**Background**

A young coastal survey company maps harbours and shallow seabed. Crewed boats make short jobs too dear, so it needs an uncrewed, battery-driven surface craft that a support vessel can put over the side. The first craft must be with survey crews this season. After that it wants 12 a year.

**Goals**

- Carry the company's swath sonar (array 496 × 116 × 46 mm, two cases 420 × 84 × 100 mm), Doppler log, echo sounder and heading unit.
- Carry a further 25 kg of customer payload underneath, on M8 bolts on a 100 mm grid.
- Survey at 3 knots for eight hours on an average of 400 W, from a 48 V supply.
- Hold a survey line at speed, and turn on the spot in a harbour.
- Float within 2 degrees of level with or without payload, right itself, and stay afloat with any one sealed compartment flooded.
- Stop all drives from a button on board or by radio.

**Constraints**

- Fit a van space of 4.0 × 0.7 × 1.2 m. Anything taller must come off with hand tools.
- Weigh no more than 300 kg with payload.
- Hang from one hook. Design for twice the laden weight, with pulls up to 15 degrees fore or aft of plumb.
- Survive a square touch on a quay at 1 knot.
- Work in sea water down to -2 °C after standing on deck at 50 °C.
- Let a battery be changed with hand tools, without undoing the lifting gear.
- Cost under €45,000 to build, survey instruments excluded.
- The maker is a job shop for sheet metal, machining and plastics. It laminates no glass fibre, and its lathe bores only short work.

---

**What the hook and the sea ask**

My opening budget is 200 kg, but a tally of the pieces comes to about 230 kg. With payload that is 255 kg, so twice the weight is 255 × 9.81 × 2 = 5.0 kN. The craft will hang roughly 12 degrees nose down. A further 15 degrees of slant makes a pull 27 degrees off its own upright, and that case sizes the lifting gear.

A quay touch at 1 knot carries ½ × 255 × 0.514² = 34 J. The eight hours need 3.2 kWh.

**A wet hull around dry tubes**

A sealed hull gives the most room, but one cut floods all of it. I choose a frame that floods freely, with the electronics and two 2 kWh packs in three separate aluminium tubes, 200 mm across and 700 long. One long tube would save end caps, but a single leak would then take out both packs and the controls.

The floor is 5 mm aluminium plate, 600 mm wide with turned-up sides, in two lengths. Two 50 × 50 × 5 channels run along it and carry the hull across the joint, at an estimated 100 MPa under the hook. Six cross frames of 20 mm HDPE stand in these rails. They clamp the tubes and the instruments' junction bottle in rubber, and carry the upper stringers and the covers.

**Afloat, low and level**

The batteries lie low and closed-cell foam lies high, so that the craft rights itself. Housings and structure displace about 158 litres and the foam about 145: 303 × 1.025 = 311 kg of lift. That leaves 56 kg in hand when laden. A flooded tube takes in at most 20 kg.

The foam is strapped to the stringers, so its lift does not pull on the covers. Two blocks in the tail float the thrusters. The payload grid lies almost under the hook, where 25 kg changes the hang by only about a degree. Ten kilograms of steel bars can stand at either of two stations, amidships or further aft, to correct the trim.

**One hook, slanted pulls**

The simplest lifting frame is one upright arch over the batteries. With 10 mm plate and legs 28 mm wide, the sideways part of the pull is 5.0 × sin 27° = 2.3 kN, some 490 mm above the feet. That bends the two legs at nearly 1,200 MPa.

Two arches that lean together by 10 degrees each take the same pull in their own planes. The worse one carries 5.0 × sin 37° / sin 20° = 8.8 kN, at an estimated 140 MPa in 316 stainless. Acetal pads and glass-epoxy sleeves keep the stainless feet from corroding the aluminium rails.

**Thrust without a shaft seal**

One propeller and a rudder would be cheaper, but cannot turn a stopped craft. Two ducted thrusters 400 mm apart can: 230 N on one side gives up to 92 N·m with the other reversed.

A sealed gearmotor needs a shaft seal that wears. I use a potted, flooded motor that drives the propeller directly. At 3 N·m and 2,500 rpm it gives 785 W. Ideal power for 230 N through the 11,400 mm² blade ring is 230^1.5 / (2 × √(1025 × 0.0114)) = 510 W, so the thrust asks for 65% efficiency.

The 12 mm shaft runs in two water-lubricated phenolic bushes. Their grooved flanges take the thrust ahead at 230 / 460 mm² = 0.5 MPa, and full thrust astern, on the smaller collar, at about 1 MPa. Shaft, bell, tube and collar are all 316, so they form no galvanic couple.

**Holding the line**

The rudder stands on the centre line, 194 × 147 mm, on a 16 mm stock. At 3 knots its side force is about ½ × 1025 × 1.54² × 0.0285 × 1.2 = 42 N. Going astern the force acts some 91 mm from the stock, which needs 3.8 N·m. The sealed servo gives 10 N·m and swings the blade 35 degrees each way at 30 degrees a second.

The HDPE frame over the blade shrinks in cold water: 152 mm × 0.00018 × 22 K = 0.6 mm. The blade therefore has 1.5 mm free at each end.

**Power, stop and leads**

Ideal diodes join the packs, so neither feeds the other. Peak draw is 2 × 20 A for the motors and about 5 A for the rest, behind a 60 A fuse. Each pack is fused at 40 A, which full thrust on one pack alone would overload. The autopilot then holds the motors to 15 A each: 2 × 15 + 5 = 35 A.

Deck button, radio relay, magnetic key and autopilot watchdog lie in one loop. When it opens, a contactor drops both thrusters and the rudder.

All seven connectors of the electronics tube sit in one cap, which also carries the tray. The whole can be wired on the bench and slid in. Each duty has its own connector size or keying. The heading unit sits in the bow, 1.6 m from the batteries' power leads.

**Twelve a year without hard tooling**

Injection moulds cannot pay at this volume, and glass fibre is ruled out. The cost aim and the season's deadline therefore settle the processes.

- Floor, brackets and deck box are laser cut and folded.
- Rails, stringers and thruster pylons are sawn from stock sections.
- The covers are vacuum formed in 4 mm ASA. That asks for 3 degrees of draft and wide shoulders, here 110 mm in radius over most of the length.
- Cross frames are routed. Their inside corners suit the cutter, and screws that come out in service pull on stainless cross dowels instead of plastic threads.
- Propellers, motor mounts and vent wells are sintered in PA12, and the ducts are printed in PETG.
- End caps are short enough to turn. The tubes are too long to bore, so their ends are milled and ground to 192 mm for the O-rings.

Motors, servo, packs, connectors and instruments are bought.

**Putting it together and opening it**

The floor gets its rails, skids and instruments first, then tail, thrusters, lower frame halves and lifting arches. Closed and vacuum-tested housings go in next, followed by upper frames, nose, harness, foam, covers and the deck unit with its mast.

For service the shackle stays in the lifting ring with its pin in, and is held upright. The after or fore deck lifts off whole over it, with its foam and stringers, as the slot round the ring is 120 mm wide. A battery housing, freed from its two stay screws, rocks up 14 degrees and draws forward from under the arches.

**Check against the brief**

- Van space: met. 3,505 mm over the nose screws, 632 mm over the anodes, 948 mm high with the mast unbolted.
- Mass: met on the tally, 255 kg laden against 300. To be weighed.
- Instruments and 25 kg payload: met, with eight M8 holes on the grid.
- Eight hours at 400 W and 48 V: met on paper. 4,000 Wh / 400 W = 10 h, or 8 h on 80% of the charge. That is for new packs in mild water: whether the last fifth covers -2 °C and ageing has to be worked out from the pack maker's curves.
- 3 knots: missed on present estimates. Drag sums give 2.1 to 2.7 knots at 400 W. The last cross frame, 235 mm ahead of the ducts, also masks about a third of each inlet. Power grows with the cube of speed, so the need at 3 knots must fall by 27 to 66%: that frame's outer posts, which carry the stringers and cannot be cut away, have to be faired towards the ducts, and the underwater hull with them. What this saves is still to be worked out. If that falls short, the buyer must choose between a slower survey and larger packs. A sea trial must settle it.
- Line holding and turning on the spot: to be tested.
- Level within 2 degrees: estimated at 0.4 bare and 1.7 laden. The laden craft must keep within 2 degrees with the bars at the middle station, as the rails have none ahead of it. To be tested, as is self-righting.
- One compartment flooded: met by calculation for total lift, 20 kg against 56. The heel that follows is to be tested.
- Stop: met by the circuit. Every input is tried before launch.
- Hook load: to be proof tested. On paper it holds with the trim weights at the middle station, at 140 MPa in the arches against a yield of about 205 and 100 in the rails against about 170, and with them aft the craft hangs flatter. Further forward they would steepen the laden hang to about 17 degrees and leave only 10 of slant, so the rails have no station there.
- Quay touch: missed on paper. The nose should hold when cool, at up to 17 MPa in HDPE cheeks that yield at about 25, which is to be tested (warm from the deck they yield sooner, and that sum is still open), but the housings then rely on the grip of their rubber liners. At 16 kN on the nose a 22 kg battery pushes with 1.4 kN, which would bend its stay. The stays must hold each housing at that load without help from the liners; their thickness, their bolts and the floor under them are still to be worked out. The model below has neither these stays nor the fairing that 3 knots asks for, and must have both before its release.
- Cold and heat: the rudder gap allows for both. How hot the packs and electronics get in their closed tubes on deck isn't shown, and needs a sum against their makers' limits. To be tested.
- Battery change: met on paper. Hand tools do, the arches stay bolted down and the shackle stays closed. A slot for the ring alone, 16 mm wide, would have the shackle undone first. The pin's head reaches 55.5 mm from the centre line and the slot 60, which leaves 4.5 mm. The covers' edges there may need stiffening: to be tried on the first set.
- Cost: not costed. Stock sections, formed covers, printed parts and bought drives serve it, but every piece must be priced against the €45,000 before release.
- First craft this season, then 12 a year: not shown. Delivery times and the shop's hours have to be set against the dates.

One weak spot lies outside the targets. The echo sounder is the lowest point and has no guard. A 2.2 kN landing on it puts about 43 MPa in the channel above, but the rails have little margin. Before release the sounder needs a guard that reaches below its face, which the model lacks, and the rails must be worked out for a landing on it. Ashore the craft stands on trestles under its skids.

design.py (build123d, millimetres) builds the pieces and their assembly, and ends with product, the parts list, where each made piece names the folder of its shop programs. Part 1 of 4:

FILE: design.py
"""Uncrewed survey craft: a free-flooding frame with sealed housings, foam under formed covers, two ducted thrusters and a rudder.

x runs forward from the stern, y to port, z up from the face of the echo sounder. Hull pieces are lofted from these datums, as in a boatyard.
"""
import functools
import math
from collections import namedtuple

from build123d import *


def sin(angle):
    return math.sin(math.radians(angle))


def cos(angle):
    return math.cos(math.radians(angle))


def tan(angle):
    return math.tan(math.radians(angle))


def polar(r, angle):
    return r * cos(angle), r * sin(angle)


SIDES = (1, -1)  # port, starboard
FORE, AFT, PORT, STARBOARD, UP, DOWN = (1, 0, 0), (-1, 0, 0), (0, 1, 0), (0, -1, 0), (0, 0, 1), (0, 0, -1)
ON, UNDER = (Align.CENTER, Align.CENTER, Align.MIN), (Align.CENTER, Align.CENTER, Align.MAX)
PITCH = {3: 0.5, 4: 0.7, 5: 0.8, 6: 1, 8: 1.25, 10: 1.5, 12: 1.5, 16: 1.5, 20: 1.5, 22: 1.5}  # fine from M12
CLEAR = {3: 3.4, 4: 4.5, 5: 5.5, 6: 6.6, 8: 9, 10: 11, 12: 12.5, 16: 16.5, 22: 22.5}

# Bottom plate: two flanged trays, butted at the splice
BEAM, PLATE_Z, PLATE_T, PLATE_BEND = 600, 100, 5, 8
FLOOR = PLATE_Z + PLATE_T
SPLICE_X, PLATE_END = 2170, 3325
AFT_FLANGE = [(0, 134), (100, 155), (700, 174), (1300, 188), (SPLICE_X, 186)]  # upper edge: x, z
FORE_FLANGE = [(SPLICE_X, 166), (PLATE_END, 142)]
DRAIN_D, DRAIN_Z, DRAIN_X = 10, 131, (315, 400, *range(760, 2960, 60))
FLOOD_SLOT, FLOOD_ROWS = (220, 90), {0: (980, 1240, 1530, 2000), 130: (765, 1070, 1530, 2000), 168: (2520, 2800, 3120)}  # y: stations
FLOOD_SPOTS = sorted({(x, k * y) for y, row in FLOOD_ROWS.items() for x in row for k in SIDES})
FISHPLATE, FISH_Z = (104, 52), 166
FISH_BOLTS = [(SPLICE_X + dx, 152) for dx in (-39, -14, 14, 39)]
ANODE, ANODE_X, ANODE_Z, ANODE_PITCH = (220, 30, 16), 810, 158, 100
STERN_EYE_X, BOND_X = 27, 895
# The payload hangs under the ring, where it changes neither the trim afloat nor the angle on the hook by much: M8 on a grid of 100
PAYLOAD_X, PAYLOAD_GRID = 1750, 100
PAYLOAD_HOLES = [(PAYLOAD_X + j * PAYLOAD_GRID / 2, k * PAYLOAD_GRID / 2) for j in SIDES for k in (-3, -1, 1, 3)]

# Rails, stringers and cross frames
RAIL_Y, RAIL, RAIL_X = 240, (50, 50, 5), (790, 3322)  # channel: width, height, wall; the two alone carry twice the laden weight across the splice, at 100 MPa
RAIL_SEAT = FLOOR + RAIL[2]
RAIL_BOLT_X = (1100, 1950, SPLICE_X - 40, SPLICE_X + 40, 2525, 3000)
STRINGER, STRINGER_Z, AFT_STRINGER_X, FORE_STRINGER_X = (30, 30, 3), 352, (815, 1694), (1696, 3030)  # parted, so that the after bay opens alone
FRAME_X, FRAME_T, FRAME_HALF, YOKE_HALF = (830, 1380, 1850, 2250, 2572, 2740), 20, 257, 178
TWIN_FRAMES = FRAME_X[2:4]
SINGLE_FRAMES = FRAME_X[:2] + FRAME_X[4:]
LINER_T, LINER_SET, ROUTED_R = 3, 2.5, 6.5
LUG_Y, LUG_HALF, LUG_H = 273, 288, 28  # yoke and saddle are screwed together outboard of the stringers, where a key reaches from the open side
DECK_SCREW_Y = 160
CABLE_Y, CABLE_Z, CABLE_WAY = 208, 193, 36
# Water ways beside the housings, in line with the ducts: y, z, radius
SADDLE_WAY = [(223, 186, 12), (185, 186, 20), (185, 128, 15), (60, 128, 15), (60, 168, 20), (122, 230, 60)]
YOKE_WAY = [(122, 330, 60), (57, 395, 10), (188, 395, 40), (188, 335, 30), (223, 305, 30)]
TWIN_WAY, TWIN_WAY_AT, TWIN_WINDOW, TWIN_WINDOW_Z = (130, 40), (120, 140), 70, 160
DOWEL, DOWEL_HOLE, DOWEL_EDGE, DOWEL_REACH = (12, 20), 12.2, 18, 32  # M8 cross dowel; its hole, its distance from the edge, and the depth of its screw's hole

# Lifting frame and ring: two arches lean together, their planes through the ring's centre, so that a pull at any pitch loads each in its own plane
LIFT_X, LIFT_T, LIFT_LEAN, LIFT_TOP = 1712, 10, 10, 515
LIFT_FOOT, LIFT_BOLT_PITCH = (252, 36, 12), 224
LIFT_PAD, LIFT_HOLE, LIFT_BUSH, LIFT_BUSH_FLANGE = (254, 39, 3), 12, (10.2, 11.8, 14), (22, 3)  # they insulate the stainless frame from rails and bolts
RING_Z, RING_D, RING_BORE, RING_T, RING_TANG, RING_FORK, RING_LAP = 615, 100, 68, 12, 40, 84, 40
RING_EDGE, SHACKLE_D, SHACKLE_EYE, SHACKLE_JAW = 3, 16, 17, (32, 64)  # the bore's edge radius; the shackle's bar and pin, its eyes' thickness, its inside width and length
SHACKLE_Z = RING_BORE / 2 + RING_EDGE + math.sqrt((SHACKLE_JAW[0] / 2 - RING_EDGE) ** 2 - (RING_T / 2 - RING_EDGE) ** 2)  # centre of its bow, from the ring's
SHACKLE_PIN_Z = SHACKLE_Z - SHACKLE_JAW[0] / 2 + SHACKLE_JAW[1] + SHACKLE_D / 2
HANG, SWING, STROP = 10, 27, (1000, 30, 6)  # the strop's lean at rest and in a slanted pull; its length, width and thickness

# Covers: a flat deck with round shoulders and drafted skirts, bent down at two knees
DECK, DECK_FLAT, SHOULDER_R, DRAFT, WALL = 565, 180, 110, 3, 4
KNEE_R, SKIRT = 300, 280
AFT_KNEE, AFT_SLOPE, BOW_SLOPE = 1262, 12.5, 21
NOSE_X, NOSE_Z, NOSE_R, NOSE_W = 3400, 235, 100, 500
BOW_KNEE = NOSE_X - ((DECK - NOSE_Z) * cos(BOW_SLOPE) - NOSE_R) / sin(BOW_SLOPE)
NOSE_S = (NOSE_X - BOW_KNEE) * cos(BOW_SLOPE) + (DECK - NOSE_Z) * sin(BOW_SLOPE)  # down the slope, from knee to nose
MID_DECK = Pos(0, 0, DECK)
AFT_DECK = Pos(AFT_KNEE, 0, DECK) * Rot(0, -AFT_SLOPE, 0)
BOW_DECK = Pos(BOW_KNEE, 0, DECK) * Rot(0, BOW_SLOPE, 0)
BOW_START, BOW_END, BOW_RIM, SEAM = -120, 575, 60, 1
BOW_TIP = (635, 244, 12)  # last section of the bow: station, flat, shoulder
SCALLOPS, SCALLOP_MOUTH, SCALLOP_TOP, SCALLOP_R = [(1045, 312, 332), (1135, 316, 346), (1255, 324, 350)], 64, 30, 6  # x, z of mouth and top
SCALLOPED = [(x + dx / 2, z, SCALLOP_R) for x, low, top in SCALLOPS for dx, z in ((-SCALLOP_MOUTH, low), (-SCALLOP_TOP, top), (SCALLOP_TOP, top), (SCALLOP_MOUTH, low))]
AFT_HEM = [(815, 310), *SCALLOPED, (1305, 326, SCALLOP_R), (1330, 372, 20), (1694, 372)]  # lower edge: x, z, radius
FORE_HEM = [(1696, 392), (2230, 392, 40), (2370, 425, 40), (2720, 425, 40), (2865, 388, 20), (2875, 388, 20), (2940, 414, 40), (3020, 420)]
AIR_HOLE_X, AIR_HOLE_D, AIR_HOLE_ANGLE = 2675, 16, 33  # round the shoulder, from the deck
VENT, VENT_Y, VENT_DEEP, VENT_WALL, VENT_LIP = (140, 70), 240, 75, 3, 6
SLOPE_VENTS, DECK_VENTS = (-355, -115), (1585, 2070, 2455)  # from the after knee; from the stern
FOAM_Z, FOAM_HALF, FOAM_PLAY, FOAM_BORE, FOAM_NUT_ROOM = STRINGER_Z + STRINGER[1], 284, 0.2, 25, (40, 25)
STRAP, STRAP_BUCKLE, STRAP_GROOVE, STRAP_ROOM = (25, 1.2), (44, 9), 25, 2
STRAP_X, LOW_STRAP_X, HIGH_STRAP_X, LOW_STRAP_H, HIGH_STRAP_H = (1415, 1495, 1968, 2190, 2310, 2545, 2656), (1040,), (1330, 2805), 92, 134
TAIL_FOAM_X, TAIL_FOAM_Y, TAIL_FOAM_H, FOAM_SPACER_D, FOAM_WASHER = (100, 775), (42, 172), 55, 16, (8.4, 24, 2)

# Fittings on deck
BEACON_X, PATCH_X, KEY_X, TRUNK_X = 1626, 1885, 2110, 2484
DECK_STUD, STUB_STUD, POSITION_STUD, COVER_EYE_STUD = (16, 16), (12, 22), (12, 14), (8, 30)
STUB_PEG, STUB_PEG_X = (4, 5), 11  # it keeps the stub aerial from turning under its nut
POSITION_PLUG, POSITION_PLUG_Z = (14, 68), 35  # diameter, reach from the aerial's axis
AERIAL_NUT_ROOM = (40, 14)  # notch in the yokes
TRUNK_GROMMET, MOTOR_GROMMET = (8, 25, 4), (8, 12, 4.5)  # cable, hole, grip; the trunk's plug passes its hole
HUMP = [(-150, 10, 5), (-120, 34, 22), (-60, 54, 46), (0, 60, 60), (60, 56, 52), (130, 40, 32), (172, 14, 12)]  # x from its frame, half width, height
HUMP_WELL, HUMP_FLOOR = 32, 8

# Nose
FENDER_T, FENDER_FOOT, LENS_PORT = 10, 70, 25
CHEEK_FOOT_X, CHEEK_REACH = (3130, 3200, 3270, 3300), 300
CHEEK_WINDOW = [(-240, -75, 25), (-170, -75, 25), (-108, -35, 25), (-108, 65, 25), (-240, 65, 25)]  # from the nose's axis
NOSE_BAR, NOSE_BAR_SCREW_Z, NOSE_BAR_S, CAMERA_PITCH = (40, 20), (2, -12), 550, 30
NOSE_BAR_L = NOSE_W - 2 * FRAME_T
NOSE_BAR_AT = BOW_DECK * Pos(NOSE_BAR_S, 0, -WALL - NOSE_BAR[0] / 2)
BOW_CAMERA, CAMERA_BAR, CAMERA_BAR_PITCH = (90, 50, 50), (60, 15), 44
CAMERA_BAR_AT = Pos(NOSE_X, 0, NOSE_Z + (BOW_CAMERA[2] + CAMERA_BAR[1]) / 2)
GUARD_T, GUARD_BOLT_X = 15, (2930, 3000)
BRACKET_X, BRACKET, BRACKET_Z, BRACKET_T, BRACKET_BEND, BRACKET_PITCH = 3080, (180, 42), (116, 305), 4, 5, 120
PROBE_Y, BRACKET_TIE_HOLES = 270, [(k * 18, 200) for k in SIDES]

# Underside
SKID_Y, SKID_T = 130, 40
AFT_SKID, AFT_SKID_SCREWS = [(180, PLATE_Z, 2), (185, 60, 15), (445, 56, 10), (462, 43, 10), (497, 46, 10), (510, 66, 10), (630, 94, 2), (630, PLATE_Z, 2)], (230, 350, 480)
FORE_SKID, FORE_SKID_SCREWS = [(2110, PLATE_Z, 2), (2115, 80, 12), (2180, 62, 100), (2310, 62, 60), (2365, 90, 5), (2365, PLATE_Z, 2)], (2195, 2295)
SHOE_X, SHOE, SHOE_R, SHOE_EDGE, ARRAY = 2930, (650, 240, 50), 30, 8, (496, 116, 46)
SHOE_SCREWS = [(x, k * 100) for x in (-250, 50, 250) for k in SIDES]
SHOE_WINDOW, ARRAY_SCREWS, ARRAY_LEAD = (590, 170), [(-150, 0), (150, 0)], 200
SOUNDER_X, SOUNDER_SCREWS, SOUNDER_LEAD = 3310, [(x, k * y) for x, y in ((0, 34), (-22, 28)) for k in SIDES], -11
BEARER_X, BEARER_HALF = SOUNDER_X + SOUNDER_LEAD, RAIL_Y - RAIL[0] / 2 - 1
BEARER_BOLTS = [(BEARER_X, k * y) for y in (200, 62) for k in SIDES]
COMPASS_X, COMPASS, COMPASS_PLUG = 3202, (60, 90, 45), (16, 25)  # 1.6 m from the nearest power lead, whose field is under 0.1 uT there
LOG_X, LOG_WINDOW, LOG_SCREWS = 2405, 70, [polar(46, a) for a in (0, 120, 240)]
BOTTLE_X, BOTTLE_L = 2520, 460
SONAR_CASE, SONAR_CASE_X, SONAR_CASE_Y, SONAR_CASE_TAPS = (420, 84, 100), 1070, 145, [(-160, 0), (160, 0)]
JUNCTION_X, JUNCTION, JUNCTION_PITCH = (1915, 2020), (70, 44, 57), 40
JUNCTION_PLUG, JUNCTION_PLUG_PITCH = (16, 25), (44, 22)
TRIM_X, TRIM_BAR, TRIM_LENGTHS, TRIM_PITCH = 1482, (50, 25), (175, 150, 110, 70), 36
TRIM_STATIONS = (1000, TRIM_X)  # the rails are drilled for the pedestals at each; further forward the weights would steepen the hang on the hook
PEDESTAL, PEDESTAL_PITCH = (170, 30, 100), 120

# Housings
TUBE_D, TUBE_WALL, TUBE_L, TUBE_Z = 200, 5, 700, 280
SEAL_BORE, SEAL_DEPTH, HOLE_CHAMFER_D = 192, 40, 9.5  # 1 a side cleans up any drawn tube
LEAD_IN, LEAD_IN_ANGLE = 3.5, 20  # its mouth is wider than the free O-rings
ELECTRONICS_X, BATTERY_X, BATTERY_Y = 720, 1630, 107
BATTERY_TILT, BATTERY_DRAW = 14, 222  # a battery's way out from under the lifting frame
CAP_FLANGE, CAP_SPIGOT, CAP_FLOOR, CAP_HOLLOW, CAP_PLAY = 10, 36, 8, 154, 0.2
CAP_SCREW_Z, CAP_SCREW_ANGLES = 9, range(0, 360, 60)
O_RING, GROOVE_D, GROOVE_W, GROOVE_Z = (186, 3.5), 186.4, 4.3, (-19, -28)  # static groove for a metric O-ring, a fifth squeezed
# Each duty has a connector of its own size or keying, so that no plug fits a socket that could harm it.
CONNECTOR_L, CONNECTOR_THREAD = 50, {"Power connector": 20, "Connector": 16, "Motor connector": 16, "Charge connector": 16, "Servo connector": 12}
ELECTRONICS_PORTS = {"Power connector": [(19, 10), (-19, 10)], "Connector": [(56, 10), (-56, 10)], "Motor connector": [(38, 47), (-38, 47)], "Servo connector": [(0, 57)]}
BATTERY_PORTS = {"Power connector": [(0, 30)], "Charge connector": [(0, -35)]}
STAY, STAY_T, STAY_BEND, STAY_PITCH, STAY_DROP, STAY_REACH = (70, 55, 105), 5, 8, 40, 84, 40  # width, foot, height; its screws lie so far under the tube's axis
PACK, TIE_RODS, TIE_ROD_L, TIE_ROD_WAY = (176, 590), [polar(62, a) for a in (30, 150, 270)], 645, 10
PACK_SPIGOT, PACK_PLAY, PACK_TERMINAL = 6, 0.4, (30, 16, 8)
DISC_D, DISC_T, DISC_WINDOW, DISC_WINDOW_Y = 188.6, 6, 57, 28
AIR_RETURN_D, AIR_RETURNS = 24, [polar(74, a) for a in (0, 180, 245, 295)]
FAN, FAN_PITCH = (60, 60, 25), 50
TRAY, TRAY_TOP, TRAY_T, TRAY_BEND, TRAY_LIP = (640, 116), -43, 5, 8, 36
TRAY_SCREWS = [(y, -17) for y in (45, -45, 15, -15)]
DISC_BOLTS = TRAY_SCREWS[:2]
UNITS = {  # length, width, height; places on the tray, which runs aft from the fore cap
    "Motor controller": ((90, 50, 25), [(75, -29), (75, 29)]),
    "Contactor": ((64, 46, 55), [(312, 30)]),
    "Main fuse": ((64, 36, 26), [(312, -30)]),
    "Ideal diode": ((64, 46, 20), [(392, -30)]),
    "Converter": ((70, 46, 22), [(470, -30)]),
    "Autopilot": ((80, 48, 25), [(388, 30)]),
    "Network switch": ((80, 48, 20), [(472, 30)]),
    "Computer": ((100, 100, 36), [(566, 0)]),
}
UNIT_PITCH, STUD_PITCH = 44, {"Contactor": 22, "Main fuse": 30}
BOARD, BOARD_X, BOARD_LIFT = (150, 110, 1.6), 201, 12
BOARD_PLUGS = {"J1": (63, 4), "J10": (63, 26), "J3": (42, -8), "J11": (20, 12), "J2": (-33, -39), "J4": (-33, -18), "J5": (-33, 12), "J6": (15, -46), "J7": (12, 46), "J8": (-60, -32), "J9": (-12, 46)}
BOARD_FUSES = {"F1": (-5, -18), "F2": (-5, 12), "F3": (41, -46), "F4": (52, 46), "F5": (-5, -39)}
BOARD_HOLES = [(x, y) for x in (-70, 0, 70) for y in (-50, 50)]

# Thrusters: z runs forward along the shaft from the duct's leading edge
THRUSTER_X, THRUSTER_Y, THRUSTER_Z = 585, 200, 305
DUCT_D, DUCT_BORE, DUCT_L = 180, 152, 200
PYLON, PYLON_TOP, PYLON_BOLT_X, RAKE = (50, 100, 4), (440, 550), (370, 620), 45
PAD_SCREWS = [(k * 13, z) for k in SIDES for z in (-60, -120)]
POD_D, POD_WALL, POD_TIP = 84, 4, 205
ARM_ANGLES, ARM_Z, ARM = (45, 135, 225, 315), -42, (32, 12)
BASE_Z, BASE_SPIGOT_Z, BASE_BORE, POD_SCREW_Z = (-60, -20), -4, 34, -12
MOTOR_SCREWS, MOTOR_SCREW_Z = [polar(27, a) for a in (90, 210, 330)], -24
MOTOR_LEAD, LEAD_EXIT_Z, STATOR_DOWEL = (0, -25), 55, polar(23, 30)
FLANGE_D, FLANGE_Z, SLEEVE_Z = 70, -70, (-114, -56)
STATOR, STATOR_Z = (62, 30), (-114, -72)  # outside, bore
MAGNETS, MAGNET_Z = (74, 63.6), (-113, -73)
SHAFT_D, SHAFT_Z, RUNNING_PLAY, END_PLAY, GLUE_PLAY = 12, (-137, -40), 0.04, 0.2, 0.06
BUSH_WALL, BUSH_PRESS, STOCK_BUSH_BORE = 1, 0.06, 16.1  # bushes are drawn free: pressed in, their bores close by the press
SHAFT_BUSH, THRUST_FACE, WATER_GROOVE = (12.2, 16, 15), (29, 3), (2.5, 1)  # bore, seat, length; 0.18 of play once pressed in, 0.1 once soaked
PRINT_PLAY = 0.5  # on the diameter, where a printed piece fits another
BELL_D, BELL_Z, BOSS_D, BELL_PIN_Z = 80, (-124, -71), 24, -131
FLUSH_D, FLUSH_HOLES = 6, [polar(24, a) for a in range(45, 360, 90)]  # they let water and silt out of the motor
COLLAR_L, COLLAR_Z, PIN_D = 12, SLEEVE_Z[1] + THRUST_FACE[1] + END_PLAY, 4
PROP_D, PROP_PITCH, PROP_BLADES, PROP_Z, HUB_D, HUB_Z = 148, 130, 3, -110, 86, (-190, -85)
BLADE, BLADE_EDGE = [(28, 50, 8), (45, 58, 6), (60, 66, 4.5), (76, 68, 3)], 1.2  # radius, chord, thickness
PROP_SCREWS, PROP_SCREW_Z = [(0, 24), (0, -24)], -134

# Tail
SOLE, SOLE_TOP_X = (80, 100, 5), (55, 550)
SOLE_Z = FLOOR + SOLE[1]
TAIL_T, TAIL_EDGE, TAIL_HEAD, TAIL_SCREW_X = 40, 10, 357, (87, 435, 510)
FIN_ROOT = [(85, 388), (440, 458)]  # the line on which the fin stands
TAIL_STUB = SOLE_Z - 12  # the posts are rounded overlong, then cut square
TAIL = [(61, TAIL_STUB, 11), (112, TAIL_STUB, 11), (116, TAIL_HEAD, 14), (400, TAIL_HEAD, 14), (400, TAIL_STUB, 11), (545, TAIL_STUB, 11), (545, 415, 50), (505, 458, 50), (*FIN_ROOT[1], 100), (*FIN_ROOT[0], 11)]
FIN_T, FIN_EYE, FIN_EYE_D, FIN_TOP = 15, (97, 526), 70, 576
FIN_SLOT_X, FIN_SLOT_Z, FIN_PLAY, FIN_BOLTS = (130, 360), 372, 0.5, [(x, 388) for x in (180, 225, 295, 325)]
STOCK_X, STOCK_D, STOCK_Z = 270, 16, (167, 369)
RUDDER_CHORD, RUDDER_LEAD, RUDDER_T, RUDDER_BOLT_Z = 194, 55, 30, (255, 305)
RUDDER_GAP = 1.5  # from the blade to each bush's flange, as the plastic frame shrinks in cold water and the blade swells
RUDDER_Z = (SOLE_Z + BUSH_WALL + RUDDER_GAP, TAIL_HEAD - BUSH_WALL - RUDDER_GAP)
RUDDER_PLATE, RUDDER_WAIST = (56, 96, 2), 24
SERVO, SERVO_X, SERVO_SHAFT, SERVO_PIN_Z = (140, 60, 55), 235, (10, 20), 177
SERVO_SCREWS = [(SERVO_X + dx, k * 20) for dx in (-55, 55) for k in SIDES]

# Deck unit and mast
RED_X, RED_HALF, RED_H, RED_T, RED_ROLL, RED_BEND = (2225, 2635), 140, 103, 4, 36, 5
BOX_X, BOX_W, BOX_H, BOX_R, BOX_WALL, BOX_BEND = (2235, 2512), 236, 240, 45, 3, 4
BOX_Z = DECK + RED_H
BOX_BOSSES = [(k * 108, z) for k in SIDES for z in (10, 112)] + [(k * 98, 220) for k in SIDES] + [(0, 10), (0, BOX_H - 10)]  # 108 apart at most: the gasket stays 13 to 20% squeezed all round
RIM_T, RIM_W, BOX_SEAM_Y, LID_SPACER_D = 7.5, 8, -85, 8
RADIO_SEAL, LID_SEAL = (6.7, 11, 1), (5.7, 10, 1)  # bonded seals M6 and M5
GASKET_T, GASKET_SET, LID_T, LID_GLANDS = 3, 2.4, 6, [(75, 155), (40, 155), (-80, 30), (-45, 30)]
LID_X = BOX_X[1] + GASKET_SET
RADIO, RADIO_X = (200, 150, 50), 2355
RADIO_SCREWS = [(dx, k * 55) for dx in (-80, 80) for k in SIDES]
STOP_X, DECK_CAMERA, LAMP = 2460, (2562, 45), (2618, -54)  # side by side, so that the camera sees ahead
MAST_D, MAST_WALL, MAST_L, MAST_LEAN = 20, 3, 1405, 3
MAST_CLAMPS, CLAMP, CLAMP_PITCH, CLAMP_SLIT = (22, 245), (56, 32, 24), 36, 2
MAST_BRACKET = (80, 50, RED_HALF - BOX_W / 2)
MAST = Pos(2362, RED_HALF + CLAMP[1] / 2, 585) * Rot(0, MAST_LEAN, 0)
MAST_ARMS, MAST_LEAD = [(780, 110), (1150, 185)], 460  # height on the mast, length
MAST_TIES, TIE, FEEDER_D = (520, 660, 860, 1040), (5, 1.2), 5
AERIAL_SOCKET = (8, 22, 9)  # diameter, length, distance from the mast

Drilling = namedtuple("Drilling", "at along d depth tapped blind", defaults=[False, False])


def facing(point, way):
    """A place at the point, whose z points that way."""
    return Plane(origin=point, z_dir=way).location


def across(x, y=0, z=0, way=1):
    """A place whose y is up and whose z points forward (or aft, with way -1)."""
    return Plane(origin=(x, y, z), x_dir=(0, way, 0), z_dir=(way, 0, 0)).location


def along(y, thickness):
    """The place of a plate drawn in x and z, with its middle at y."""
    return Plane.XZ.offset(-y - thickness / 2).location


def outward(place):
    return tuple(round(v, 6) + 0.0 for v in place.z_axis.direction)


def under(place, d, depth, tapped=False, below=0):
    """The hole under a screw's place."""
    return Drilling(tuple((place * Pos(0, 0, -below)).position), tuple(-v for v in outward(place)), d, depth, tapped)


def drill(holes):
    """Cuts holes in the piece that is being built. A thread is drawn at its major diameter, over three more pitches of its tap drill."""
    tools = []
    for hole in holes:
        plane = Plane(origin=hole.at, z_dir=hole.along)
        tools.append(Solid.make_cylinder(hole.d / 2, hole.depth, plane))
        if hole.tapped:
            tools.append(Solid.make_cylinder(tap_drill(hole.d) / 2, 3 * PITCH[hole.d], plane.offset(hole.depth)))
    add(tools, mode=Mode.SUBTRACT)


def edge_hole(at, way, depth=DOWEL_REACH):
    """The way of an M8 screw into a plastic plate's edge, to its cross dowel."""
    return Drilling(at, way, CLEAR[8], depth, blind=True)


def dowels(holes, normal=UP):
    """The places of the cross dowels of these edge holes; x runs along the screw."""
    screws = [(Vector(hole.at), Vector(hole.along)) for hole in holes]
    return [Plane(origin=at + way * DOWEL_EDGE, x_dir=way, z_dir=way.cross(Vector(normal)).cross(way)).location for at, way in screws]


def with_dowels(holes, thickness=FRAME_T, normal=UP):
    return holes + [under(place, DOWEL_HOLE, thickness, below=-thickness / 2) for place in dowels(holes, normal)]


def tap_drill(d):
    return round(d - PITCH[d] + 0.01, 1)


def outline(corners):
    """A polygon's face; a corner (x, y, r) is rounded."""
    points = [c[:2] for c in corners]
    turn = sum(a[0] * b[1] - b[0] * a[1] for a, b in zip(points, points[1:] + points[:1]))
    with BuildSketch() as sketch:
        Polygon(*(points if turn > 0 else points[::-1]), align=None)
        for x, y, r in (c for c in corners if len(c) > 2):
            fillet(sketch.vertices().sort_by_distance((x, y, 0))[0], r)
    return sketch.sketch.face()


def both_sides(half):
    return half + [(-c[0], *c[1:]) for c in half[::-1] if c[0]]


def turned(profile, mode=Mode.ADD):
    """Adds the solid of a profile (r, z) about z."""
    revolve(Plane.XZ * outline(profile), Axis.Z, mode=mode)


# ---------------------------------------------------------------- bottom plate and frame

RAIL_HOLES = [(x, 8) for x in (*FRAME_X, *RAIL_BOLT_X, *CHEEK_FOOT_X, BOND_X)] + [(x + k * PEDESTAL_PITCH / 2, 8) for x in TRIM_STATIONS for k in SIDES] + [(LIFT_X + k * LIFT_BOLT_PITCH / 2, 10) for k in SIDES]
PYLON_BOLTS = [(x, k * THRUSTER_Y) for k in SIDES for x in PYLON_BOLT_X] + [(PYLON_BOLT_X[1], 0)]
SKID_SCREWS = [(x, k * SKID_Y) for x in AFT_SKID_SCREWS + FORE_SKID_SCREWS for k in SIDES]
CASE_SCREWS = [(SONAR_CASE_X + x, k * SONAR_CASE_Y) for x, _ in SONAR_CASE_TAPS for k in SIDES]
SONAR_SCREWS = [(SHOE_X + x, y) for x, y in SHOE_SCREWS + ARRAY_SCREWS]
STAYS = [Pos(x, y, FLOOR) * Rot(0, 0, -90 * way) for x, y, way in [(ELECTRONICS_X - CAP_FLANGE, 0, -1), *[(BATTERY_X + TUBE_L + CAP_FLANGE, k * BATTERY_Y, 1) for k in SIDES], (BOTTLE_X, 0, -1)]]
STAY_BOLTS = [tuple((stay * Pos(k * STAY_PITCH / 2, STAY_REACH)).position)[:2] for stay in STAYS for k in SIDES]
FLOOR_HOLES = [
    *[(x, k * RAIL_Y, CLEAR[d]) for x, d in RAIL_HOLES for k in SIDES],
    *[(x, y, CLEAR[8]) for x, y in PYLON_BOLTS + SKID_SCREWS + SONAR_SCREWS + CASE_SCREWS + BEARER_BOLTS + PAYLOAD_HOLES],
    *[(x, y, CLEAR[6]) for x, y in SERVO_SCREWS + STAY_BOLTS],
    *[(LOG_X + x, y, CLEAR[6]) for x, y in LOG_SCREWS],
    *[(SOUNDER_X + x, y, CLEAR[6]) for x, y in SOUNDER_SCREWS],
    *[(COMPASS_X, k * CAMERA_PITCH / 2, CLEAR[6]) for k in SIDES],
    (STERN_EYE_X, 0, CLEAR[10]), (LOG_X, 0, LOG_WINDOW), (SHOE_X + ARRAY_LEAD, 0, 24), (SOUNDER_X + SOUNDER_LEAD, 0, 20),
]
ANODE_BOLTS = [(ANODE_X + k * ANODE_PITCH / 2, ANODE_Z) for k in SIDES]
BRACKET_BOLTS = [(BRACKET_X + k * BRACKET_PITCH / 2, DRAIN_Z) for k in SIDES]
FLANGE_HOLES = [(x, DRAIN_Z, DRAIN_D) for x in DRAIN_X] + [(x, z, CLEAR[6]) for x, z in FISH_BOLTS + ANODE_BOLTS + BRACKET_BOLTS]


def bottom_plate(flange):
    x0, x1 = flange[0][0], flange[-1][0]
    half, top = BEAM / 2, max(z for _, z in flange) + 1
    section = outline(both_sides([(half, PLATE_Z, PLATE_BEND + PLATE_T), (half, top), (half - PLATE_T, top), (half - PLATE_T, FLOOR, PLATE_BEND)]))
    with BuildPart() as plate:
        extrude(Plane.YZ.offset(x0) * section, x1 - x0)
        extrude(Plane.XZ * outline([(x0, 0), *flange, (x1, 0)]), BEAM, both=True, mode=Mode.INTERSECT)
        drill([Drilling((x, y, PLATE_Z), UP, d, PLATE_T) for x, y, d in FLOOR_HOLES if x0 < x < x1])
        drill([Drilling((x, -half, z), PORT, d, BEAM) for x, z, d in FLANGE_HOLES if x0 < x < x1])
        for x, y in (spot for spot in FLOOD_SPOTS if x0 < spot[0] < x1):
            with BuildSketch(Plane(origin=(x, y, PLATE_Z))):
                SlotOverall(*FLOOD_SLOT)
            extrude(amount=PLATE_T, mode=Mode.SUBTRACT)
    return plate.part


def make_aft_plate():
    return bottom_plate(AFT_FLANGE)


def make_fore_plate():
    return bottom_plate(FORE_FLANGE)


def make_fishplate():
    with BuildPart() as plate:
        with BuildSketch():
            RectangleRounded(*FISHPLATE, 8)
            with Locations(*[(x - SPLICE_X, z - FISH_Z) for x, z in FISH_BOLTS]):
                Circle(CLEAR[6] / 2, mode=Mode.SUBTRACT)
        extrude(amount=PLATE_T)
    return plate.part


def within(span, holes):
    return [hole for hole in holes if span[0] < hole.at[0] < span[1]]


def channel(size, span, holes):
    width, height, wall = size
    with BuildPart() as bar:
        extrude(Plane.YZ.offset(span[0]) * outline(both_sides([(width / 2, 0), (width / 2, height), (width / 2 - wall, height), (width / 2 - wall, wall)])), span[1] - span[0])
        drill(within(span, holes))
    return bar.part


RAIL_DRILLING = [Drilling((x, 0, 0), UP, CLEAR[d], RAIL[2]) for x, d in RAIL_HOLES]
JUNCTION_SCREW_X = [x + k * JUNCTION_PITCH / 2 for x in JUNCTION_X for k in SIDES]
STRINGER_DRILLING = [
    *[Drilling((x, 0, 0), UP, CLEAR[8], STRINGER[2]) for x in FRAME_X],
    *[Drilling((x, 0, 0), UP, CLEAR[5], STRINGER[2]) for x in JUNCTION_SCREW_X],
    *[Drilling((x, -STRINGER[0] / 2, STRINGER[1] / 2), PORT, CLEAR[5], STRINGER[0]) for x in GUARD_BOLT_X],
]


def make_rail():
    return channel(RAIL, RAIL_X, RAIL_DRILLING)


BEARER = Pos(BEARER_X, 0, FLOOR) * Rot(0, 0, -90)
BEARER_DRILLING = [
    *[Drilling((y, 0, 0), UP, CLEAR[8], RAIL[2]) for _, y in BEARER_BOLTS],
    *[Drilling((y, x - SOUNDER_LEAD, 0), UP, CLEAR[6], RAIL[2]) for x, y in SOUNDER_SCREWS],
    Drilling((0, 0, 0), UP, 20, RAIL[2]),
]


def make_sounder_bearer():
    """Spans the plate over the echo sounder, and takes a 2 g landing on it (2.2 kN) to the rails at under 50 MPa"""
    return channel(RAIL, (-BEARER_HALF, BEARER_HALF), BEARER_DRILLING)


def make_aft_stringer():
    return channel(STRINGER, AFT_STRINGER_X, STRINGER_DRILLING)


def make_fore_stringer():
    return channel(STRINGER, FORE_STRINGER_X, STRINGER_DRILLING)


SEAT_D = TUBE_D + 2 * LINER_SET  # yoke and saddle close face to face, and squeeze the rubber liner by up to a sixth
SADDLE_SCREWS = [edge_hole((k * y, z, FRAME_T / 2), (0, way, 0)) for k in SIDES for y, z, way in ((RAIL_Y, RAIL_SEAT, 1), (LUG_Y, TUBE_Z, -1))]
SADDLE_DRILLING = with_dowels(SADDLE_SCREWS)
STRINGER_SCREWS = [edge_hole((k * RAIL_Y, STRINGER_Z, FRAME_T / 2), (0, -1, 0)) for k in SIDES]
EAR_DRILLING = [Drilling((k * LUG_Y, TUBE_Z, FRAME_T / 2), (0, 1, 0), CLEAR[8], LUG_H) for k in SIDES] + with_dowels(STRINGER_SCREWS)
YOKE_SCREWS = [edge_hole((k * DECK_SCREW_Y, DECK - WALL, FRAME_T / 2), (0, -1, 0)) for k in SIDES]
YOKE_DRILLING = EAR_DRILLING + with_dowels(YOKE_SCREWS)
STERN_YOKE = across(FRAME_X[0] + FRAME_T / 2, way=-1)
STERN_SCREWS = [AFT_DECK * Pos(round((FRAME_X[0] - AFT_KNEE) / cos(AFT_SLOPE)) - 4, k * DECK_SCREW_Y, 0) for k in SIDES]
STERN_YOKE_SCREWS = [edge_hole(*under(STERN_YOKE.inverse() * p, 8, 0, below=WALL)[:2], 26) for p in STERN_SCREWS]
TAIL_CONE_SCREWS = [(k * 50, 420) for k in SIDES]
STERN_YOKE_DRILLING = EAR_DRILLING + with_dowels(STERN_YOKE_SCREWS, FRAME_T + 8) + [Drilling((y, z, FRAME_T), DOWN, CLEAR[5], FRAME_T) for y, z in TAIL_CONE_SCREWS]


def under_aft_deck(x):
    return DECK - (AFT_KNEE - x) * tan(AFT_SLOPE) - WALL / cos(AFT_SLOPE)


def saddle(seats, way=()):
    """The lower half of a cross frame: it stands in both rails and cradles the housings."""
    leg, over = RAIL_Y - RAIL[0] / 2 + 1, FLOOR + RAIL[1] + 5
    lug = [(FRAME_HALF, TUBE_Z - 70, 30), (LUG_HALF, TUBE_Z - 38, 10), (LUG_HALF, TUBE_Z, 2)]
    with BuildSketch() as sketch:
        add(outline(both_sides([(leg - 7, FLOOR, 2), (leg - 7, over, ROUTED_R), (leg + 7, over, ROUTED_R), (leg + 7, RAIL_SEAT, 2), (FRAME_HALF, RAIL_SEAT, 2), *lug, *way])))
        with Locations(*[(y, TUBE_Z) for y in seats]):
            Circle(SEAT_D / 2, mode=Mode.SUBTRACT)
    return sketch.sketch.face()


def from_parting(way):
    """A water way's corners, led out to the face between saddle and yoke."""
    return [(way[0][0], TUBE_Z, 2), *way, (way[-1][0], TUBE_Z, 2)]


def make_single_saddle():
    with BuildPart() as frame:
        extrude(saddle([0], from_parting(SADDLE_WAY)), FRAME_T)
        drill(SADDLE_DRILLING)
    return frame.part


def make_twin_saddle():
    with BuildPart() as frame:
        with BuildSketch():
            add(saddle([BATTERY_Y, -BATTERY_Y]))
            with Locations((0, TWIN_WINDOW_Z)):
                Circle(TWIN_WINDOW / 2, mode=Mode.SUBTRACT)
            with Locations(*[(k * TWIN_WAY_AT[0], TWIN_WAY_AT[1]) for k in SIDES]):
                SlotOverall(*TWIN_WAY, mode=Mode.SUBTRACT)
            with Locations(*[(k * CABLE_Y, CABLE_Z) for k in SIDES]):
                Circle(CABLE_WAY / 2, mode=Mode.SUBTRACT)
        extrude(amount=FRAME_T)
        drill(SADDLE_DRILLING)
    return frame.part


def yoke_face(seats, top, window, way=(), notch=()):
    """The upper half of a cross frame: it clamps the housings and carries stringers and covers."""
    lug = [(LUG_HALF, TUBE_Z, 2), (LUG_HALF, TUBE_Z + LUG_H, 2), (FRAME_HALF, TUBE_Z + LUG_H, ROUTED_R)]
    with BuildSketch() as sketch:
        add(outline(both_sides([*way, *lug, (FRAME_HALF, STRINGER_Z, 2), (218, STRINGER_Z, ROUTED_R), (218, 385, 30), (YOKE_HALF, 425, 30), (YOKE_HALF, top), *notch])))
        with Locations(*[(y, TUBE_Z) for y in seats]):
            Circle(SEAT_D / 2, mode=Mode.SUBTRACT)
        if window:
            with Locations((0, 465)):
                RectangleRounded(270, 100, 25, mode=Mode.SUBTRACT)
    return sketch.sketch.face()


def make_single_yoke():
    top, (width, depth) = DECK - WALL, AERIAL_NUT_ROOM
    with BuildPart() as yoke:
        extrude(yoke_face([0], top, True, from_parting(YOKE_WAY), [(width / 2, top, 2), (width / 2, top - depth, ROUTED_R)]), FRAME_T)
        drill(YOKE_DRILLING)
    return yoke.part


def make_twin_yoke():
    with BuildPart() as yoke:
        extrude(yoke_face([BATTERY_Y, -BATTERY_Y], DECK - WALL, True), FRAME_T)
        drill(YOKE_DRILLING)
    return yoke.part


def make_stern_yoke():
    with BuildPart() as yoke:
        extrude(yoke_face([0], under_aft_deck(FRAME_X[0] + FRAME_T), False, from_parting(YOKE_WAY)), FRAME_T)
        split(bisect_by=Plane(STERN_YOKE.inverse() * AFT_DECK).offset(-WALL), keep=Keep.BOTTOM)  # bevelled to the after deck
        drill(STERN_YOKE_DRILLING)
    return yoke.part


def make_lifting_frame():
    """One of two arches over the battery tubes that lead the lift into both rails, at 140 MPa under twice the laden weight"""
    foot = RING_Z - (RING_Z - RAIL_SEAT - LIFT_PAD[2] - LIFT_FOOT[2] - LIFT_T / 2 * sin(LIFT_LEAN)) / cos(LIFT_LEAN)
    inner, outer = RAIL_Y - 14, RAIL_Y + 14
    with BuildPart() as arch:
        extrude(outline(both_sides([(35, LIFT_TOP, 20), (220, 392, 20), (220, 348, 6), (outer, 310, 30), (outer, foot), (inner, foot), (inner, 268, 40), (192, 347, 40), (150, 385, 40), (0, 452, 60)])), LIFT_T)
    return arch.part


def foot_plate(size):
    with BuildPart() as plate:
        with BuildSketch():
            RectangleRounded(*size[:2], 5)
            with GridLocations(LIFT_BOLT_PITCH, 0, 2, 1):
                Circle(LIFT_HOLE / 2, mode=Mode.SUBTRACT)
        extrude(amount=size[2])
    return plate.part


def make_lifting_foot():
    """Ties a leg of each arch, and lies in the rail"""
    return foot_plate(LIFT_FOOT)


def make_lifting_pad():
    """Insulates the foot from the rail"""
    return foot_plate(LIFT_PAD)


def make_lifting_ring():
    seat = LIFT_TOP - RING_Z
    with BuildPart() as ring:
        with BuildSketch() as sketch:
            Circle(RING_D / 2)
            add(outline(both_sides([(RING_TANG / 2, 0), (RING_TANG / 2, -60, 10), (RING_FORK / 2, seat + 10, 20), (RING_FORK / 2, seat - RING_LAP, 4)])))
            fillet(sketch.vertices().filter_by_position(Axis.Y, -RING_D / 2, -1), 6)
            Circle(RING_BORE / 2, mode=Mode.SUBTRACT)
            with Locations(*[Rot(0, 0, k * LIFT_LEAN) * Pos(0, seat) for k in SIDES]):  # forked over both arches
                Rectangle(LIFT_T + 0.4, 2 * RING_LAP, align=(Align.CENTER, Align.MAX), mode=Mode.SUBTRACT)
        extrude(amount=RING_T)
        fillet([edge for face in ring.faces().filter_by(Plane.XY) for edge in face.inner_wires().edges()], RING_EDGE)
    return ring.part


TRIM_DRILLING = [Drilling((k * TRIM_PITCH / 2, 0, TRIM_BAR[1] / 2), DOWN, CLEAR[8], TRIM_BAR[1]) for k in SIDES]
PEDESTAL_SCREWS = [edge_hole((k * pitch / 2, 0, way * PEDESTAL[2] / 2), (0, 0, -way)) for k in SIDES for pitch, way in ((TRIM_PITCH, 1), (PEDESTAL_PITCH, -1))]
PEDESTAL_DRILLING = with_dowels(PEDESTAL_SCREWS, PEDESTAL[1], PORT)


def trim_weight(length):
    with BuildPart() as weight:
        Box(length, *TRIM_BAR)
        drill(TRIM_DRILLING)
    return weight.part


def make_trim_weight_a():
    return trim_weight(TRIM_LENGTHS[0])


def make_trim_weight_b():
    return trim_weight(TRIM_LENGTHS[1])


def make_trim_weight_c():
    return trim_weight(TRIM_LENGTHS[2])


def make_trim_weight_d():
    return trim_weight(TRIM_LENGTHS[3])


def make_trim_pedestal():
    with BuildPart() as block:
        Box(*PEDESTAL)
        drill(PEDESTAL_DRILLING)
    return block.part


def skid_drilling(screws):
    return [Drilling((x, PLATE_Z, SKID_T / 2), (0, -1, 0), 8, 23, True) for x in screws]


def skid(profile, screws):
    with BuildPart() as block:
        extrude(outline(profile), SKID_T)
        drill(skid_drilling(screws))
    return block.part


def make_aft_skid():
    return skid(AFT_SKID, AFT_SKID_SCREWS)


def make_fore_skid():
    return skid(FORE_SKID, FORE_SKID_SCREWS)


SHOE_DRILLING = [Drilling((x, y, 0), UP, 8, 23, True) for x, y in SHOE_SCREWS]


def make_sonar_shoe():
    """Guards the sonar array; z points down from the plate."""
    with BuildPart() as shoe:
        with BuildSketch():
            RectangleRounded(*SHOE[:2], SHOE_R)
        extrude(amount=SHOE[2])
        fillet(shoe.edges().group_by(Axis.Z)[-1], SHOE_EDGE)
        with BuildSketch():
            RectangleRounded(*SHOE_WINDOW, 25)
        extrude(amount=SHOE[2], mode=Mode.SUBTRACT)
        drill(SHOE_DRILLING)
    return shoe.part


GUARD_DRILLING = [Drilling((x, STRINGER_Z + STRINGER[1] / 2, GUARD_T), DOWN, CLEAR[5], GUARD_T) for x in GUARD_BOLT_X]


def make_side_guard():
    with BuildPart() as guard:
        extrude(outline([(2825, 307, 6), (3020, 307, 10), (3020, 416, 10), (2875, 402, 135)]), GUARD_T)
        drill(GUARD_DRILLING)
    return guard.part


BRACKET_REACH = BEAM / 2 - PLATE_T - PROBE_Y


def make_probe_bracket():
    """Bolts inside the plate's flange; y points inboard."""
    (length, shelf), (low, top), t = BRACKET, BRACKET_Z, BRACKET_T
    with BuildPart() as bracket:
        extrude(Plane.YZ * outline([(0, low), (0, top, BRACKET_BEND + t), (shelf, top), (shelf, top - t), (t, top - t, BRACKET_BEND), (t, low)]), length / 2, both=True)
        drill([Drilling((x - BRACKET_X, 0, z), PORT, CLEAR[6], t) for x, z in BRACKET_BOLTS] + [Drilling((0, BRACKET_REACH, top), DOWN, CLEAR[12], t)])
        drill([Drilling((x, 0, z), PORT, CLEAR[6], t) for x, z in BRACKET_TIE_HOLES])
    return bracket.part


# ---------------------------------------------------------------- covers, foam and nose

def hull_section(deck, station, inset, flat=DECK_FLAT, shoulder=SHOULDER_R):
    """The hull's section square to a deck, inset from the outside."""
    r = shoulder - inset
    y, z = flat + r * cos(DRAFT), r * sin(DRAFT) - shoulder
    hem = y + (SKIRT + z) * tan(DRAFT)
    with BuildSketch(Plane(deck * Plane.YZ.offset(station).location)) as sketch:
        with BuildLine():
            for k in SIDES:
                RadiusArc((k * flat, -inset), (k * y, z), k * r)
            Line((-flat, -inset), (flat, -inset))
            Polyline((y, z), (hem, -SKIRT), (-hem, -SKIRT), (-y, z))
        make_face()
    return sketch.sketch.face()


@functools.cache
def hull(inset=0):
    """The upper body as one solid, from which the three covers are cut."""
    aft, bow = KNEE_R * tan(AFT_SLOPE / 2), KNEE_R * tan(BOW_SLOPE / 2)
    with BuildPart() as body:
        extrude(hull_section(AFT_DECK, -aft, inset), 700, dir=(-cos(AFT_SLOPE), 0, -sin(AFT_SLOPE)))
        revolve(hull_section(AFT_DECK, -aft, inset), Axis((AFT_KNEE + aft, 0, DECK - KNEE_R), PORT), AFT_SLOPE)
        extrude(hull_section(MID_DECK, AFT_KNEE + aft, inset), BOW_KNEE - bow - AFT_KNEE - aft, dir=FORE)
        revolve(hull_section(MID_DECK, BOW_KNEE - bow, inset), Axis((BOW_KNEE - bow, 0, DECK - KNEE_R), PORT), BOW_SLOPE)
        loft([hull_section(BOW_DECK, bow, inset), hull_section(BOW_DECK, BOW_TIP[0], inset, *BOW_TIP[1:])], ruled=True)
    return body.part


VENTS = [AFT_DECK * Pos(s, 0, 0) * Rot(0, 0, a) for s in SLOPE_VENTS for a in (0, 180)] + [MID_DECK * Pos(x, 0, 0) * Rot(0, 0, a) for x in DECK_VENTS for a in (0, 180)]
RING_SLOT = (RING_D + 16, 120)  # each cover passes over the shackle with its pin in, whose head reaches 55.5 from the centre line


def deck_screws(*frames):
    return [MID_DECK * Pos(x, k * DECK_SCREW_Y, 0) for x in frames for k in SIDES]


BOW_SCREWS = [BOW_DECK * Pos(NOSE_BAR_S, k * DECK_SCREW_Y, 0) for k in SIDES]
AFT_COVER_DRILLING = [under(p, CLEAR[8], WALL + 2, below=-1) for p in STERN_SCREWS + deck_screws(FRAME_X[1])] + [Drilling((x, 0, DECK), DOWN, CLEAR[d], WALL) for x, d in ((FRAME_X[1], STUB_STUD[0]), (BEACON_X, DECK_STUD[0]))]
AIR_HOLES = [Pos(AIR_HOLE_X, k * DECK_FLAT, DECK - SHOULDER_R) * Rot(-k * AIR_HOLE_ANGLE, 0, 0) * Pos(0, 0, SHOULDER_R) for k in SIDES]

FORE_COVER_DRILLING = [
    *[under(p, CLEAR[8], WALL) for p in deck_screws(*FRAME_X[2:5])],
    *[under(p, AIR_HOLE_D, WALL + 1) for p in AIR_HOLES],
    *[Drilling((x, 0, DECK), DOWN, d, WALL) for x, d in ((PATCH_X, CLEAR[16]), (KEY_X, CLEAR[16]), (TRUNK_X, TRUNK_GROMMET[1]))],
]
BOW_COVER_DRILLING = [under(BOW_DECK.inverse() * p, CLEAR[d], WALL + 2, below=-1) for d, places in ((8, deck_screws(FRAME_X[5]) + BOW_SCREWS), (POSITION_STUD[0], [Pos(FRAME_X[5], 0, DECK)])) for p in places]


def hem_face(hem):
    """A cover's side view, with the bends of its lower edge rounded."""
    return outline([*hem, (hem[-1][0], DECK + 20), (hem[0][0], DECK + 20)])


def cover(hem, vents, holes):
    with BuildPart() as shell:
        add(hull())
        add(hull(WALL), mode=Mode.SUBTRACT)
        extrude(Plane.XZ * hem_face(hem), BEAM, both=True, mode=Mode.INTERSECT)
        with Locations(BOW_DECK * Pos(BOW_START - SEAM, 0, -BOW_RIM - SEAM)):  # room for the bow cover
            Box(BOW_END - BOW_START, BEAM + 20, 2 * BOW_RIM, align=(Align.MIN, Align.CENTER, Align.MIN), mode=Mode.SUBTRACT)
        with BuildSketch(*[Plane(vent * Pos(0, VENT_Y, 0)) for vent in vents]):
            SlotOverall(*VENT)
        extrude(amount=-VENT_DEEP, mode=Mode.SUBTRACT)
        with BuildSketch(Plane(origin=(LIFT_X, 0, DECK))):
            RectangleRounded(*RING_SLOT, 20)
        extrude(amount=-WALL, mode=Mode.SUBTRACT)
        drill(holes)
    return shell.part


def make_aft_cover():
    return cover(AFT_HEM, VENTS[:6], AFT_COVER_DRILLING)


def make_fore_cover():
    return cover(FORE_HEM, VENTS[6:], FORE_COVER_DRILLING)


def make_bow_cover():
    """x runs down the slope from the bow's knee."""
    with BuildPart() as shell:
        add(BOW_DECK.inverse() * hull())
        add(BOW_DECK.inverse() * hull(WALL), mode=Mode.SUBTRACT)
        with Locations((BOW_START, 0, -BOW_RIM)):
            Box(BOW_END - BOW_START, BEAM + 20, 2 * BOW_RIM, align=(Align.MIN, Align.CENTER, Align.MIN), mode=Mode.INTERSECT)
        drill(BOW_COVER_DRILLING)
    return shell.part


def make_vent_well():
    """A ribbed oval cup in the cover's shoulder, through which the frame breathes as it floods and drains."""
    length, width = VENT[0] - 0.6, VENT[1] - 0.6
    floor = Plane(origin=(0, VENT_Y, -VENT_DEEP))
    with BuildPart() as well:
        with BuildSketch(floor):
            SlotOverall(VENT[0] + 2 * VENT_LIP, VENT[1] + 2 * VENT_LIP)
        extrude(amount=VENT_DEEP + 5)
        extrude(hull_section(Pos(), 0, -0.1), VENT[0], both=True, mode=Mode.SUBTRACT)  # the lip lies on the shoulder
        with BuildSketch(floor):
            SlotOverall(length, width)
        extrude(amount=VENT_DEEP + 5)
        extrude(hull_section(Pos(), 0, -VENT_WALL), VENT[0], both=True, mode=Mode.INTERSECT)
        with BuildSketch(floor.offset(VENT_WALL)):
            SlotOverall(length - 2 * VENT_WALL, width - 2 * VENT_WALL)
            with GridLocations(24, 0, 4, 1):
                Rectangle(VENT_WALL, width, mode=Mode.SUBTRACT)
        extrude(amount=VENT_DEEP + 5, mode=Mode.SUBTRACT)
        with BuildSketch(floor):
            with GridLocations(24, 0, 5, 1):
                SlotOverall(44, 11, rotation=90)
        extrude(amount=VENT_WALL, mode=Mode.SUBTRACT)
    return well.part


def arch(x, z, half, height):
    """A full, smooth arch across the craft at x, standing on z."""
    with BuildSketch(Plane(across(x, 0, z))) as sketch:
        with BuildLine():
            Bezier((half, 0), (half, height), (0, height * 4 / 3), (-half, height), (-half, 0))
            Line((-half, 0), (half, 0))
        make_face()
    return sketch.sketch.face()


def make_aerial_fairing():
    with BuildPart() as hump:
        loft([arch(x, 0, half, height) for x, half, height in HUMP])
        drill([Drilling((0, 0, HUMP_FLOOR), UP, HUMP_WELL, 60), *[Drilling((x, 0, 0), UP, CLEAR[d], HUMP_FLOOR) for x, d in ((0, STUB_STUD[0]), (STUB_PEG_X, STUB_PEG[0]))]])
    return hump.part


# Closed-cell polyethylene foam of 150 kg/m3 is strapped to the stringers between the frames, so that its lift passes by the covers
FOAM_H = DECK - WALL - STRAP_ROOM - FOAM_Z
FOAM_BEVEL, FOAM_HEAD_ROOM = 100, (16, 6)
FOAM_SECTION = both_sides([(FOAM_HALF, 0), (FOAM_HALF, FOAM_H - FOAM_BEVEL), (FOAM_HALF - FOAM_BEVEL, FOAM_H)])
FOAM_GAP = FRAME_T / 2 + FOAM_PLAY
WEDGE_HALF, WEDGE_DROP = RAIL_Y + STRINGER[0] / 2, 30  # the sloping block stops under the shoulders
Foam = namedtuple("Foam", "start end notches nuts bores hollow", defaults=[(), (), (), ()])  # a notch: x, length, floor; the hollow: width, height
VENT_NOTCH, NOTCH_RUN_OUT = (VENT[0] + 6, DECK - VENT_DEEP - 3 - FOAM_Z), 60
ARCH_X = LIFT_X - RING_D / 2 - 2  # clear of the after arch, and of the ring when the deck is lifted off
SHORT_FOAM = Foam(FRAME_X[1] + FOAM_GAP, ARCH_X, [(DECK_VENTS[0] + NOTCH_RUN_OUT / 2, VENT_NOTCH[0] + NOTCH_RUN_OUT, VENT_NOTCH[1])], [BEACON_X])
LONG_FOAM = Foam(FRAME_X[2] + FOAM_GAP, FRAME_X[3] - FOAM_GAP, [(DECK_VENTS[1], *VENT_NOTCH)], [PATCH_X, KEY_X])
TRUNK_FOAM = Foam(FRAME_X[3] + FOAM_GAP, FRAME_X[4] - FOAM_GAP, [(DECK_VENTS[2], *VENT_NOTCH)], [TRUNK_X], [TRUNK_X])
PLAIN_FOAM = Foam(FRAME_X[4] + FOAM_GAP, FRAME_X[5] - FOAM_GAP, hollow=(330, 70))  # hollow up to the waterline, so that it lifts the bow less
BOW_FOAM = Foam(FRAME_X[5] + FOAM_GAP, 2980)  # it ends where its slope meets the waterline: more would only lift the bow
STERN_FOAM = Foam(FRAME_X[0] + FOAM_GAP, FRAME_X[1] - FOAM_GAP, [(900, 210, 15), (1158, 164, 67)])
WEDGE_H = FOAM_H - WEDGE_DROP
STERN_WEDGE = [(0, 0), (STERN_FOAM.end - STERN_FOAM.start, 0), (STERN_FOAM.end - STERN_FOAM.start, WEDGE_H), (455, WEDGE_H), (398, 141.5), (0, 53.4)]
BOW_WEDGE = [(0, 0), (BOW_FOAM.end - BOW_FOAM.start, 0), (BOW_FOAM.end - BOW_FOAM.start, 83), (108, 130), (13, WEDGE_H), (0, WEDGE_H)]
NOTCH_Y, NOTCH_R = VENT_Y - VENT[1] / 2 - 3, 25


def notch_face(x, length, side):
    with BuildSketch() as sketch:
        with Locations((x, side * (NOTCH_Y + 60))):
            RectangleRounded(length, 120, NOTCH_R)
    return sketch.sketch.face()


def foam_drilling(foam):
    """Room for the tail cone's screw heads, the trunk's way, and an air way under each vent."""
    heads = [Drilling((0, y, z - FOAM_Z), FORE, *FOAM_HEAD_ROOM, blind=True) for y, z in TAIL_CONE_SCREWS if foam == STERN_FOAM]
    return heads + [Drilling((x - foam.start, 0, 0), UP, FOAM_BORE, FOAM_H - FOAM_NUT_ROOM[1]) for x in foam.bores] + [Drilling((x - foam.start, k * (NOTCH_Y + 16), 0), UP, FOAM_BORE, floor) for x, _, floor in foam.notches for k in SIDES]


def strap_grooves(foam):
    """Level seats for the straps in a sloping block's top: x, floor."""
    return [(x - foam.start, floor) for stations, floor in ((LOW_STRAP_X, LOW_STRAP_H), (HIGH_STRAP_X, HIGH_STRAP_H)) for x in stations if foam.start < x < foam.end]


def foam_block(foam, wedge=None):
    with BuildPart() as block:
        if wedge:
            extrude(Plane.XZ * outline(wedge), WEDGE_HALF, both=True)
        else:
            extrude(Plane.YZ * outline(FOAM_SECTION), foam.end - foam.start)
        if foam.hollow:
            Box(foam.end - foam.start, *foam.hollow, align=(Align.MIN, Align.CENTER, Align.MIN), mode=Mode.SUBTRACT)
        for x, length, floor in foam.notches:
            extrude([Pos(0, 0, floor) * notch_face(x - foam.start, length, k) for k in SIDES], FOAM_H, mode=Mode.SUBTRACT)
        for x, floor in strap_grooves(foam):
            with Locations((x, 0, floor)):
                Box(STRAP_GROOVE, BEAM, FOAM_H, align=ON, mode=Mode.SUBTRACT)
        if foam.notches:
            drill(foam_drilling(foam) + [Drilling((x - foam.start, 0, FOAM_H), DOWN, *FOAM_NUT_ROOM) for x in foam.nuts])
    return block.part


def make_stern_foam():
    d, depth = FOAM_HEAD_ROOM
    with BuildPart() as block:
        add(foam_block(STERN_FOAM, STERN_WEDGE))
        with Locations(*[facing((depth, y, z - FOAM_Z), FORE) for y, z in TAIL_CONE_SCREWS]):  # the blind holes end in the drill's point
            Cone(d / 2, 0, 0.3 * d, align=ON, mode=Mode.SUBTRACT)
    return block.part


def make_short_foam():
    return foam_block(SHORT_FOAM)


def make_long_foam():
    return foam_block(LONG_FOAM)


def make_trunk_foam():
    return foam_block(TRUNK_FOAM)


def make_plain_foam():
    return foam_block(PLAIN_FOAM)


def make_bow_foam():
    return foam_block(BOW_FOAM, BOW_WEDGE)


TAIL_FOAM_DRILLING = [Drilling((x, SKID_Y, TAIL_FOAM_H / 2), DOWN, CLEAR[FOAM_SPACER_D], TAIL_FOAM_H) for x in AFT_SKID_SCREWS]


def make_tail_foam():
    """Floats the tail and the thrusters, so that the craft lies level. The skid's screws hold it on the plate, under the ducts' stream"""
    with BuildPart() as block:
        extrude(outline([(x, y) for x, k in zip(TAIL_FOAM_X, SIDES) for y in TAIL_FOAM_Y[::k]]), TAIL_FOAM_H / 2, both=True)
        drill(TAIL_FOAM_DRILLING)
    return block.part


NOSE = Pos(NOSE_X, 0, NOSE_Z)
CHEEK_R, FENDER_TOP = NOSE_R - FENDER_T, NOSE_S - BOW_END - SEAM
FENDER_SCREWS = [Rot(0, a, 0) * Pos(s, k * RAIL_Y, NOSE_R) for k in SIDES for a, s in ((BOW_SLOPE, -55), (90, 0), (180, 45))]
FENDER_DRILLING = [under(p, CLEAR[6], FENDER_T + 1) for p in FENDER_SCREWS] + [Drilling((NOSE_R, 0, 0), AFT, LENS_PORT, FENDER_T + 2)]
BAR_ENDS = [NOSE_BAR_AT * Pos(0, 0, z) for z in NOSE_BAR_SCREW_Z] + [CAMERA_BAR_AT * Pos(k * CAMERA_BAR_PITCH / 2, 0, 0) for k in SIDES]
BAR_SCREWS = [end * facing((0, k * NOSE_W / 2, 0), (0, k, 0)) for k in SIDES for end in BAR_ENDS]
CHEEKS = [NOSE * along(k * RAIL_Y, FRAME_T) for k in SIDES]
CHEEK_SCREWS = [edge_hole((x - NOSE_X, RAIL_SEAT - NOSE_Z, FRAME_T / 2), (0, 1, 0)) for x in CHEEK_FOOT_X]
CHEEK_DRILLING = [
    *[under(CHEEKS[0].inverse() * NOSE * p, 6, 18, True, FENDER_T) for p in FENDER_SCREWS[:3]],
    *[under(CHEEKS[0].inverse() * p, CLEAR[6], FRAME_T) for p in BAR_SCREWS[:4]],
    *with_dowels(CHEEK_SCREWS),
]


def on_slope(back, out):
    """A point so far up the bow's slope from the nose's axis, and so far out from it."""
    return out * sin(BOW_SLOPE) - back * cos(BOW_SLOPE), out * cos(BOW_SLOPE) + back * sin(BOW_SLOPE)
